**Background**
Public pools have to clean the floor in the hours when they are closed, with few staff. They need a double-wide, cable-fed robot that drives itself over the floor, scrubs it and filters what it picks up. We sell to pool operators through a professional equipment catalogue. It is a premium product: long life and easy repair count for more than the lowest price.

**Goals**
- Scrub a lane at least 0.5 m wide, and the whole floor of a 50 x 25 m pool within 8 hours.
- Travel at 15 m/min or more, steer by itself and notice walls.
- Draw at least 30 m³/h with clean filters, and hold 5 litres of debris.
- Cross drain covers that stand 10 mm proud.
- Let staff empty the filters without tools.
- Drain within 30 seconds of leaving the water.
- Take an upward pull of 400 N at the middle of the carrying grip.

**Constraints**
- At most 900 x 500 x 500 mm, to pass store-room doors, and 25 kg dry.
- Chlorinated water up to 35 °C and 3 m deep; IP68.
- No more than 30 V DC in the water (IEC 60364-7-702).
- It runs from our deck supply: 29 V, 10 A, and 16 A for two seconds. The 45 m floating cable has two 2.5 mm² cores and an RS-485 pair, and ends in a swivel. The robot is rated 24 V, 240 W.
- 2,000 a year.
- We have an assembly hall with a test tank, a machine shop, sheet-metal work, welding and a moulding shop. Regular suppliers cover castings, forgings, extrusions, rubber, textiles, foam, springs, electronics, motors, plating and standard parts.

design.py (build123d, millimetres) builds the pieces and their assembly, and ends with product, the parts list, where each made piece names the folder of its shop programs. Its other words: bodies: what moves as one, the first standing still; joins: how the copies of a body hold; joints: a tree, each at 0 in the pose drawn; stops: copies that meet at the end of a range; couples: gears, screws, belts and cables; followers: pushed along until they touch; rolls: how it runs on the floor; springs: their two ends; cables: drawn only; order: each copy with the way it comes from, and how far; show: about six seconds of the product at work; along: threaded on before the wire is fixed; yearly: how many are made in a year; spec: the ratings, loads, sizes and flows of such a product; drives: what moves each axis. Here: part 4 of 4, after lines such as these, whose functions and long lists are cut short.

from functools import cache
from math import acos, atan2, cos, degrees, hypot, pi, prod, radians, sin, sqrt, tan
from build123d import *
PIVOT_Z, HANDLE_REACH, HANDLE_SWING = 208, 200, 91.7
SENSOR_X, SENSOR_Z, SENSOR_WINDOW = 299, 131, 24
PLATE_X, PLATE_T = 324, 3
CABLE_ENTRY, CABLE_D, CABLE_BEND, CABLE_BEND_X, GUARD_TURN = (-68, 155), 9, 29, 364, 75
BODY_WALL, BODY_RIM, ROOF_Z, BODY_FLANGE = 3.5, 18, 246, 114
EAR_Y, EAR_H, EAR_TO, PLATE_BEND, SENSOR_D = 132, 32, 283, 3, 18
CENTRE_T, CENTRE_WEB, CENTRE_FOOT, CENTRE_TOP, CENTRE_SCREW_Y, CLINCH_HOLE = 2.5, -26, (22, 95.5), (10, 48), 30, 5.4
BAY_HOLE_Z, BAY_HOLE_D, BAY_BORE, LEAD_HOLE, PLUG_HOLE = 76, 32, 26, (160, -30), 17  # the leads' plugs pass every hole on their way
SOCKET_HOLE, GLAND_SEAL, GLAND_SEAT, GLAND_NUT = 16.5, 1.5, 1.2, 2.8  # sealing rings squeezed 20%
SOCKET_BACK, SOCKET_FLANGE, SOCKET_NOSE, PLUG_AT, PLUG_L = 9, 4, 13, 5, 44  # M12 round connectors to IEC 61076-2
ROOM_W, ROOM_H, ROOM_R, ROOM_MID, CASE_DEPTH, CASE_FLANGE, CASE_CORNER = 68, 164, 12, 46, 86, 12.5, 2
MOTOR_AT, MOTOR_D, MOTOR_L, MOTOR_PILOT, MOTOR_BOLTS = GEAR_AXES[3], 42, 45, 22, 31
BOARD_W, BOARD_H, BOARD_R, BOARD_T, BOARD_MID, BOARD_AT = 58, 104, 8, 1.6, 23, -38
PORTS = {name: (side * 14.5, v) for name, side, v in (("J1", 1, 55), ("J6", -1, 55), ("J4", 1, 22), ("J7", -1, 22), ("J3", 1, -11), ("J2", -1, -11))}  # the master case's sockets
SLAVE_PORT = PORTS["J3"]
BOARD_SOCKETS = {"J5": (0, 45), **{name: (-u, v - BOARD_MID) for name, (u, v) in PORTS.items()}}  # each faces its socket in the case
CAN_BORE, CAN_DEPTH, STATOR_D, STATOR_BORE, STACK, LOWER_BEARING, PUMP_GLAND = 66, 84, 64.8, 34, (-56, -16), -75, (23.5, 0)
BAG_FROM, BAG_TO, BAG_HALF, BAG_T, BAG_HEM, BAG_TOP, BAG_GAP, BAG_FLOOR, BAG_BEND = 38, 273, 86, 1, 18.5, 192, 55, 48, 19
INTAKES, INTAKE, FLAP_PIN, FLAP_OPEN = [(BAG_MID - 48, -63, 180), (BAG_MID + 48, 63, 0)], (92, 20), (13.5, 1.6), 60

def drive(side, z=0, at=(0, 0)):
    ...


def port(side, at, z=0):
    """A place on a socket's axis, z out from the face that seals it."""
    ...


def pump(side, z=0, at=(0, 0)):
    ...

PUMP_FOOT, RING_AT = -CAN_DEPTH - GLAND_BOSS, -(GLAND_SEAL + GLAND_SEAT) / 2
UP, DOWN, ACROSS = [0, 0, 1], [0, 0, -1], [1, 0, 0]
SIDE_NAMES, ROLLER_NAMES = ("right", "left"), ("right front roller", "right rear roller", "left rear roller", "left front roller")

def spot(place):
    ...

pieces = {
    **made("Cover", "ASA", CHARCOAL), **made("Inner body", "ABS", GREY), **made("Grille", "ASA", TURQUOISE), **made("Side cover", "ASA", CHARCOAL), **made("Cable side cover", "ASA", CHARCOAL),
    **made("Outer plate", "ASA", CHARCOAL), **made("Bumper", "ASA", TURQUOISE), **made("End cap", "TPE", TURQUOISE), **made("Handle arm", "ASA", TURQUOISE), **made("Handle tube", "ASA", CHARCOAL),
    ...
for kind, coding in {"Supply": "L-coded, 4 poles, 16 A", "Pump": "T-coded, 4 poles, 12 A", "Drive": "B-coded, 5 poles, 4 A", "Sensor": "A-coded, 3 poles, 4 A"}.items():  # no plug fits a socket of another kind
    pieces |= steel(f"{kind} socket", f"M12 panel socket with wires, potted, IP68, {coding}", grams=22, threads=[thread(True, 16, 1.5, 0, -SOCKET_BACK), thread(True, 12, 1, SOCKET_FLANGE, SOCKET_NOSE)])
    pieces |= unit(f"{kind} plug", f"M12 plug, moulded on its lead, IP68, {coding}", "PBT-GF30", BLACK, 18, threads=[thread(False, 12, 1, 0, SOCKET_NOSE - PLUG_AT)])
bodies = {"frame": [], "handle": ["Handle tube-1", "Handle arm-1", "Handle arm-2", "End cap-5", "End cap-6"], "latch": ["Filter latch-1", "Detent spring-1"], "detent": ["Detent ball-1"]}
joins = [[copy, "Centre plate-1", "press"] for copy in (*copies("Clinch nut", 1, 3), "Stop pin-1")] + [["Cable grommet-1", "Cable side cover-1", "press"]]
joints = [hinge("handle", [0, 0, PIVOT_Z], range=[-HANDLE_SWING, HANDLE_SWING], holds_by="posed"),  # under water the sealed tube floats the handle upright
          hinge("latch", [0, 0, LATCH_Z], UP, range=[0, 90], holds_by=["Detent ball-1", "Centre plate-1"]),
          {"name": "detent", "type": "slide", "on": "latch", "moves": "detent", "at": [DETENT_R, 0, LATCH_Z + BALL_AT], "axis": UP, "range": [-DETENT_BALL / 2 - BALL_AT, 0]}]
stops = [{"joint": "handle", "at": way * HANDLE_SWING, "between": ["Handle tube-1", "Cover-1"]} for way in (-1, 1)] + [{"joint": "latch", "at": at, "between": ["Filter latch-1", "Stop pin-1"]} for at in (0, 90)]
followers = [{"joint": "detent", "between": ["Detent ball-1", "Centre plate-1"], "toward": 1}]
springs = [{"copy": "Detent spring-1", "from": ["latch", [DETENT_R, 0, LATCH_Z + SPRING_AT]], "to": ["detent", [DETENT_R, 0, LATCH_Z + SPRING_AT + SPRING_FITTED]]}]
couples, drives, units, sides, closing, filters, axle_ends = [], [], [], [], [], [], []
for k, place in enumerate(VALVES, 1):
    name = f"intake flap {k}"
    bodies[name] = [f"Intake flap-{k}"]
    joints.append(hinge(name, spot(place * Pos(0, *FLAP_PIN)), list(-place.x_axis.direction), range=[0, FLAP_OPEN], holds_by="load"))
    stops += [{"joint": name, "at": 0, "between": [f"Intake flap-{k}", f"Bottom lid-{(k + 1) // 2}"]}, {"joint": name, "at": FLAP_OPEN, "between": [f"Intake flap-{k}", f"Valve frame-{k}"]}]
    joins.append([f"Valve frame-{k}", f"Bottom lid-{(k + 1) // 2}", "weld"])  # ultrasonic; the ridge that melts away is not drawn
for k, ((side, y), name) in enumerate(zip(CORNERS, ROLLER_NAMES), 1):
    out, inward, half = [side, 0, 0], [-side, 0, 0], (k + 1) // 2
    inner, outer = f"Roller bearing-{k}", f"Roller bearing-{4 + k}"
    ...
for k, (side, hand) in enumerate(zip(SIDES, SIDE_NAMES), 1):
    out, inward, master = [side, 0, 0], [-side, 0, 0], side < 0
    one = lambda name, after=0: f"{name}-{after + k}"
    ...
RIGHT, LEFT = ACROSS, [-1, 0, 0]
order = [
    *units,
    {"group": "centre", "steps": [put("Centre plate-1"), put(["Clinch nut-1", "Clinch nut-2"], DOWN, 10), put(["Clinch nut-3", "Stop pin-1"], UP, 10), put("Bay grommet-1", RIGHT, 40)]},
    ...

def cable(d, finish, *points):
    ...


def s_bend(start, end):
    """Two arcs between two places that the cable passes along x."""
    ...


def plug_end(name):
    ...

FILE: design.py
def pigtail(side, at, r=11):
    """A socket's wires: two turns of slack let the case stand 100 mm off while they are plugged in."""
    low, high = SOCKET_BACK - CASE_DEPTH - GLAND_SEAT, BOARD_AT - BOARD_T - 9
    coil = [(0, low, 0)] + [(60 + 75 * k, low + r + (high - low - 2 * r) * k / 8, 84) for k in range(9)] + [(720, high, 0)]
    places = [drive(side, z, (at[0], at[1] - r)) * Rot(0, 0, turn) * Pos(0, r) * Rot(0, -lean, 0) for turn, z, lean in coil]
    return [(place.position, place.z_axis.direction) for place in places]


def through_centre(y, z):
    return [((x, y, BAY_HOLE_Z + z), ACROSS) for x in (CENTRE_WEB - 8, CENTRE_WEB + 10)]


def to_sensor(side):
    x, y = LEAD_HOLE
    way = [((x, y, 195), UP), ((x, y, ROOF_Z + 2), UP), ((x, y - 14, ROOF_Z + 16), (0, -1, 0)), ((x + 4, -70, 243), (0.1, -0.6, -0.8)), ((x + 40, -102, 190), (0.7, -0.1, -0.7)),
           ((SENSOR_X - 18, -103, 152), (0.7, 0.1, -0.7)), ((SENSOR_X, 19 - EAR_Y - PLATE_T, SENSOR_Z), (0, -1, 0))]
    return [([side * at[0], side * at[1], at[2]], [side * go[0], side * go[1], go[2]]) for at, go in way]


def to_pump(side):
    return [(spot(pump(side, z, PUMP_GLAND)), UP) for z in (PUMP_FOOT - 23, STACK[0] - 8)]


def to_motor(side):
    return spot(drive(side, -60, (0, MOTOR_AT[1] - MOTOR_D / 2))), UP


# Supply: the isolated 300 W deck unit gives 29 V, 10 A, and 16 A for 2 s; it stops the robot by cutting that feed. 45 m of floating cable (2 x 2.5 mm2 and a pair for RS-485, in a 13 mm foamed jacket) leave 24 V at the running 7.3 A.
# From its swivel a 1.2 m tail with the same cores, in a thin solid jacket, runs unbroken through the clamp to the supply plug (16 A), and on to J1 (23 A) and fuse F1 15 A
# Rail +24 V: right pump 2.5 A (5.1 A peak) from U5 by J2, left pump likewise from U6 by J3 (three phases each, 10 A plugs); slave motor 1.1 A (2.4 A peak) by F2 3 A and J4, master motor likewise by F3 and J5
# (supply, speed, direction, tacho); sensors 20 mA each by the 100 mA resettable fuses F4 and F5, J6 and J7. At 24 V both drives at their peak would make 9.8 A with the pumps running, which the cable's drop raises to 10.5 A; all four peaks at once would make 15.2 A at 24 V.
# Rail +3.3 V, 0.1 A, from converter U1: controller U2, gyroscope U3, RS-485 transceiver U4 behind the TVS array D2. U2 reads the rail's voltage, a leak pad, and each bridge's currents and fault, and can reset it. It starts the pumps before the drives, and slows them when the rail sinks to 22.7 V, at 10 A. There are no brakes.
entry_y, entry_z, beside_case = -CABLE_ENTRY[0], CABLE_ENTRY[1], 44.5
plug_x, supply_y, supply_z = plug_end("J1")
cables = [
    cable(CABLE_D, "blue rubber", *(((-CABLE_BEND_X - CABLE_BEND, entry_y + y, entry_z), (0, -1, 0)) for y in (62, CABLE_BEND)), ((-CABLE_BEND_X, entry_y, entry_z), ACROSS),
          *s_bend((3 - PLATE_X, entry_y, entry_z), (-BAG_TO - 1, beside_case, entry_z)), ((plug_x, beside_case, entry_z), ACROSS),
          ((plug_x + (beside_case - supply_y) / 2, (beside_case + supply_y) / 2, (entry_z + supply_z) / 2), (0, -1, -0.1)), (plug_end("J1"), LEFT)),
    cable(4, "black rubber", (plug_end("J6"), ACROSS), ((-LEAD_HOLE[0], 16, 163), (0, 0.2, 1)), *to_sensor(-1)),
    cable(4, "black rubber", *s_bend(plug_end("J7"), (-110, 22, 92)), *through_centre(0, 6), ((115, -24, 95), (1, 0, 0.3)), *to_sensor(1)),
    cable(6, "black rubber", *s_bend(plug_end("J3"), (-132, -2, 76)), *to_pump(-1)),
    cable(6, "black rubber", *s_bend(plug_end("J2"), (-110, 15, 70)), *through_centre(4.5, -3), ((86, 0, 72), ACROSS), *to_pump(1)),
    cable(6, "black rubber", *s_bend(plug_end("J4"), (-105, -24, 84)), *through_centre(-4.5, -3), *s_bend((100, -10, 62), spot(port(1, SLAVE_PORT, PLUG_AT + PLUG_L)))),
    *(cable(2.5, "black rubber", *pigtail(-1, at)) for at in PORTS.values()),
    cable(2.5, "black rubber", *pigtail(1, SLAVE_PORT), (spot(drive(1, BOARD_AT - 2, (SLAVE_PORT[0], SLAVE_PORT[1] + 9))), UP), to_motor(1)),
    cable(4, "black rubber", (spot(drive(-1, BOARD_AT - BOARD_T - 5, (0, BOARD_MID + BOARD_SOCKETS["J5"][1]))), ACROSS), to_motor(-1)),
]

product = {
    "name": "Double-wide commercial pool floor robot", "yearly": 2000,
    "pieces": pieces, "bodies": bodies, "joins": joins, "joints": joints, "stops": stops, "followers": followers, "springs": springs, "couples": couples, "drives": drives, "cables": cables, "order": order,
    "rolls": {"along": [0, -1, 0], "wheels": [[name, bodies[name][0]] for name in ROLLER_NAMES], "driven_by": "right front roller"},
    "show": [
        {"move": {"right pump": 1080, "left pump": 1080, **{f"intake flap {k}": FLAP_OPEN for k in (1, 2, 3, 4)}}, "seconds": 1},
        {"move": {"right drive": 720, "left drive": 720, "right pump": 3960, "left pump": 3960, "handle": -35}, "seconds": 2.2, "steady": True},
        {"move": {"right drive": 0, "left drive": 0, "right pump": 6840, "left pump": 6840, "handle": 55}, "seconds": 2.2, "steady": True},
        {"move": {"right pump": 7560, "left pump": 7560, "handle": 0, **{f"intake flap {k}": 0 for k in (1, 2, 3, 4)}}, "seconds": 1}],
    "spec": {"size": [810, 414, 443], "grams": 20500, "volts": 24, "watts": 240, "ip": 68, "loads": [{"on": "Handle tube-1", "newtons": 400, "way": UP, "at": [0, 0, PIVOT_Z + HANDLE_REACH]}]},
}
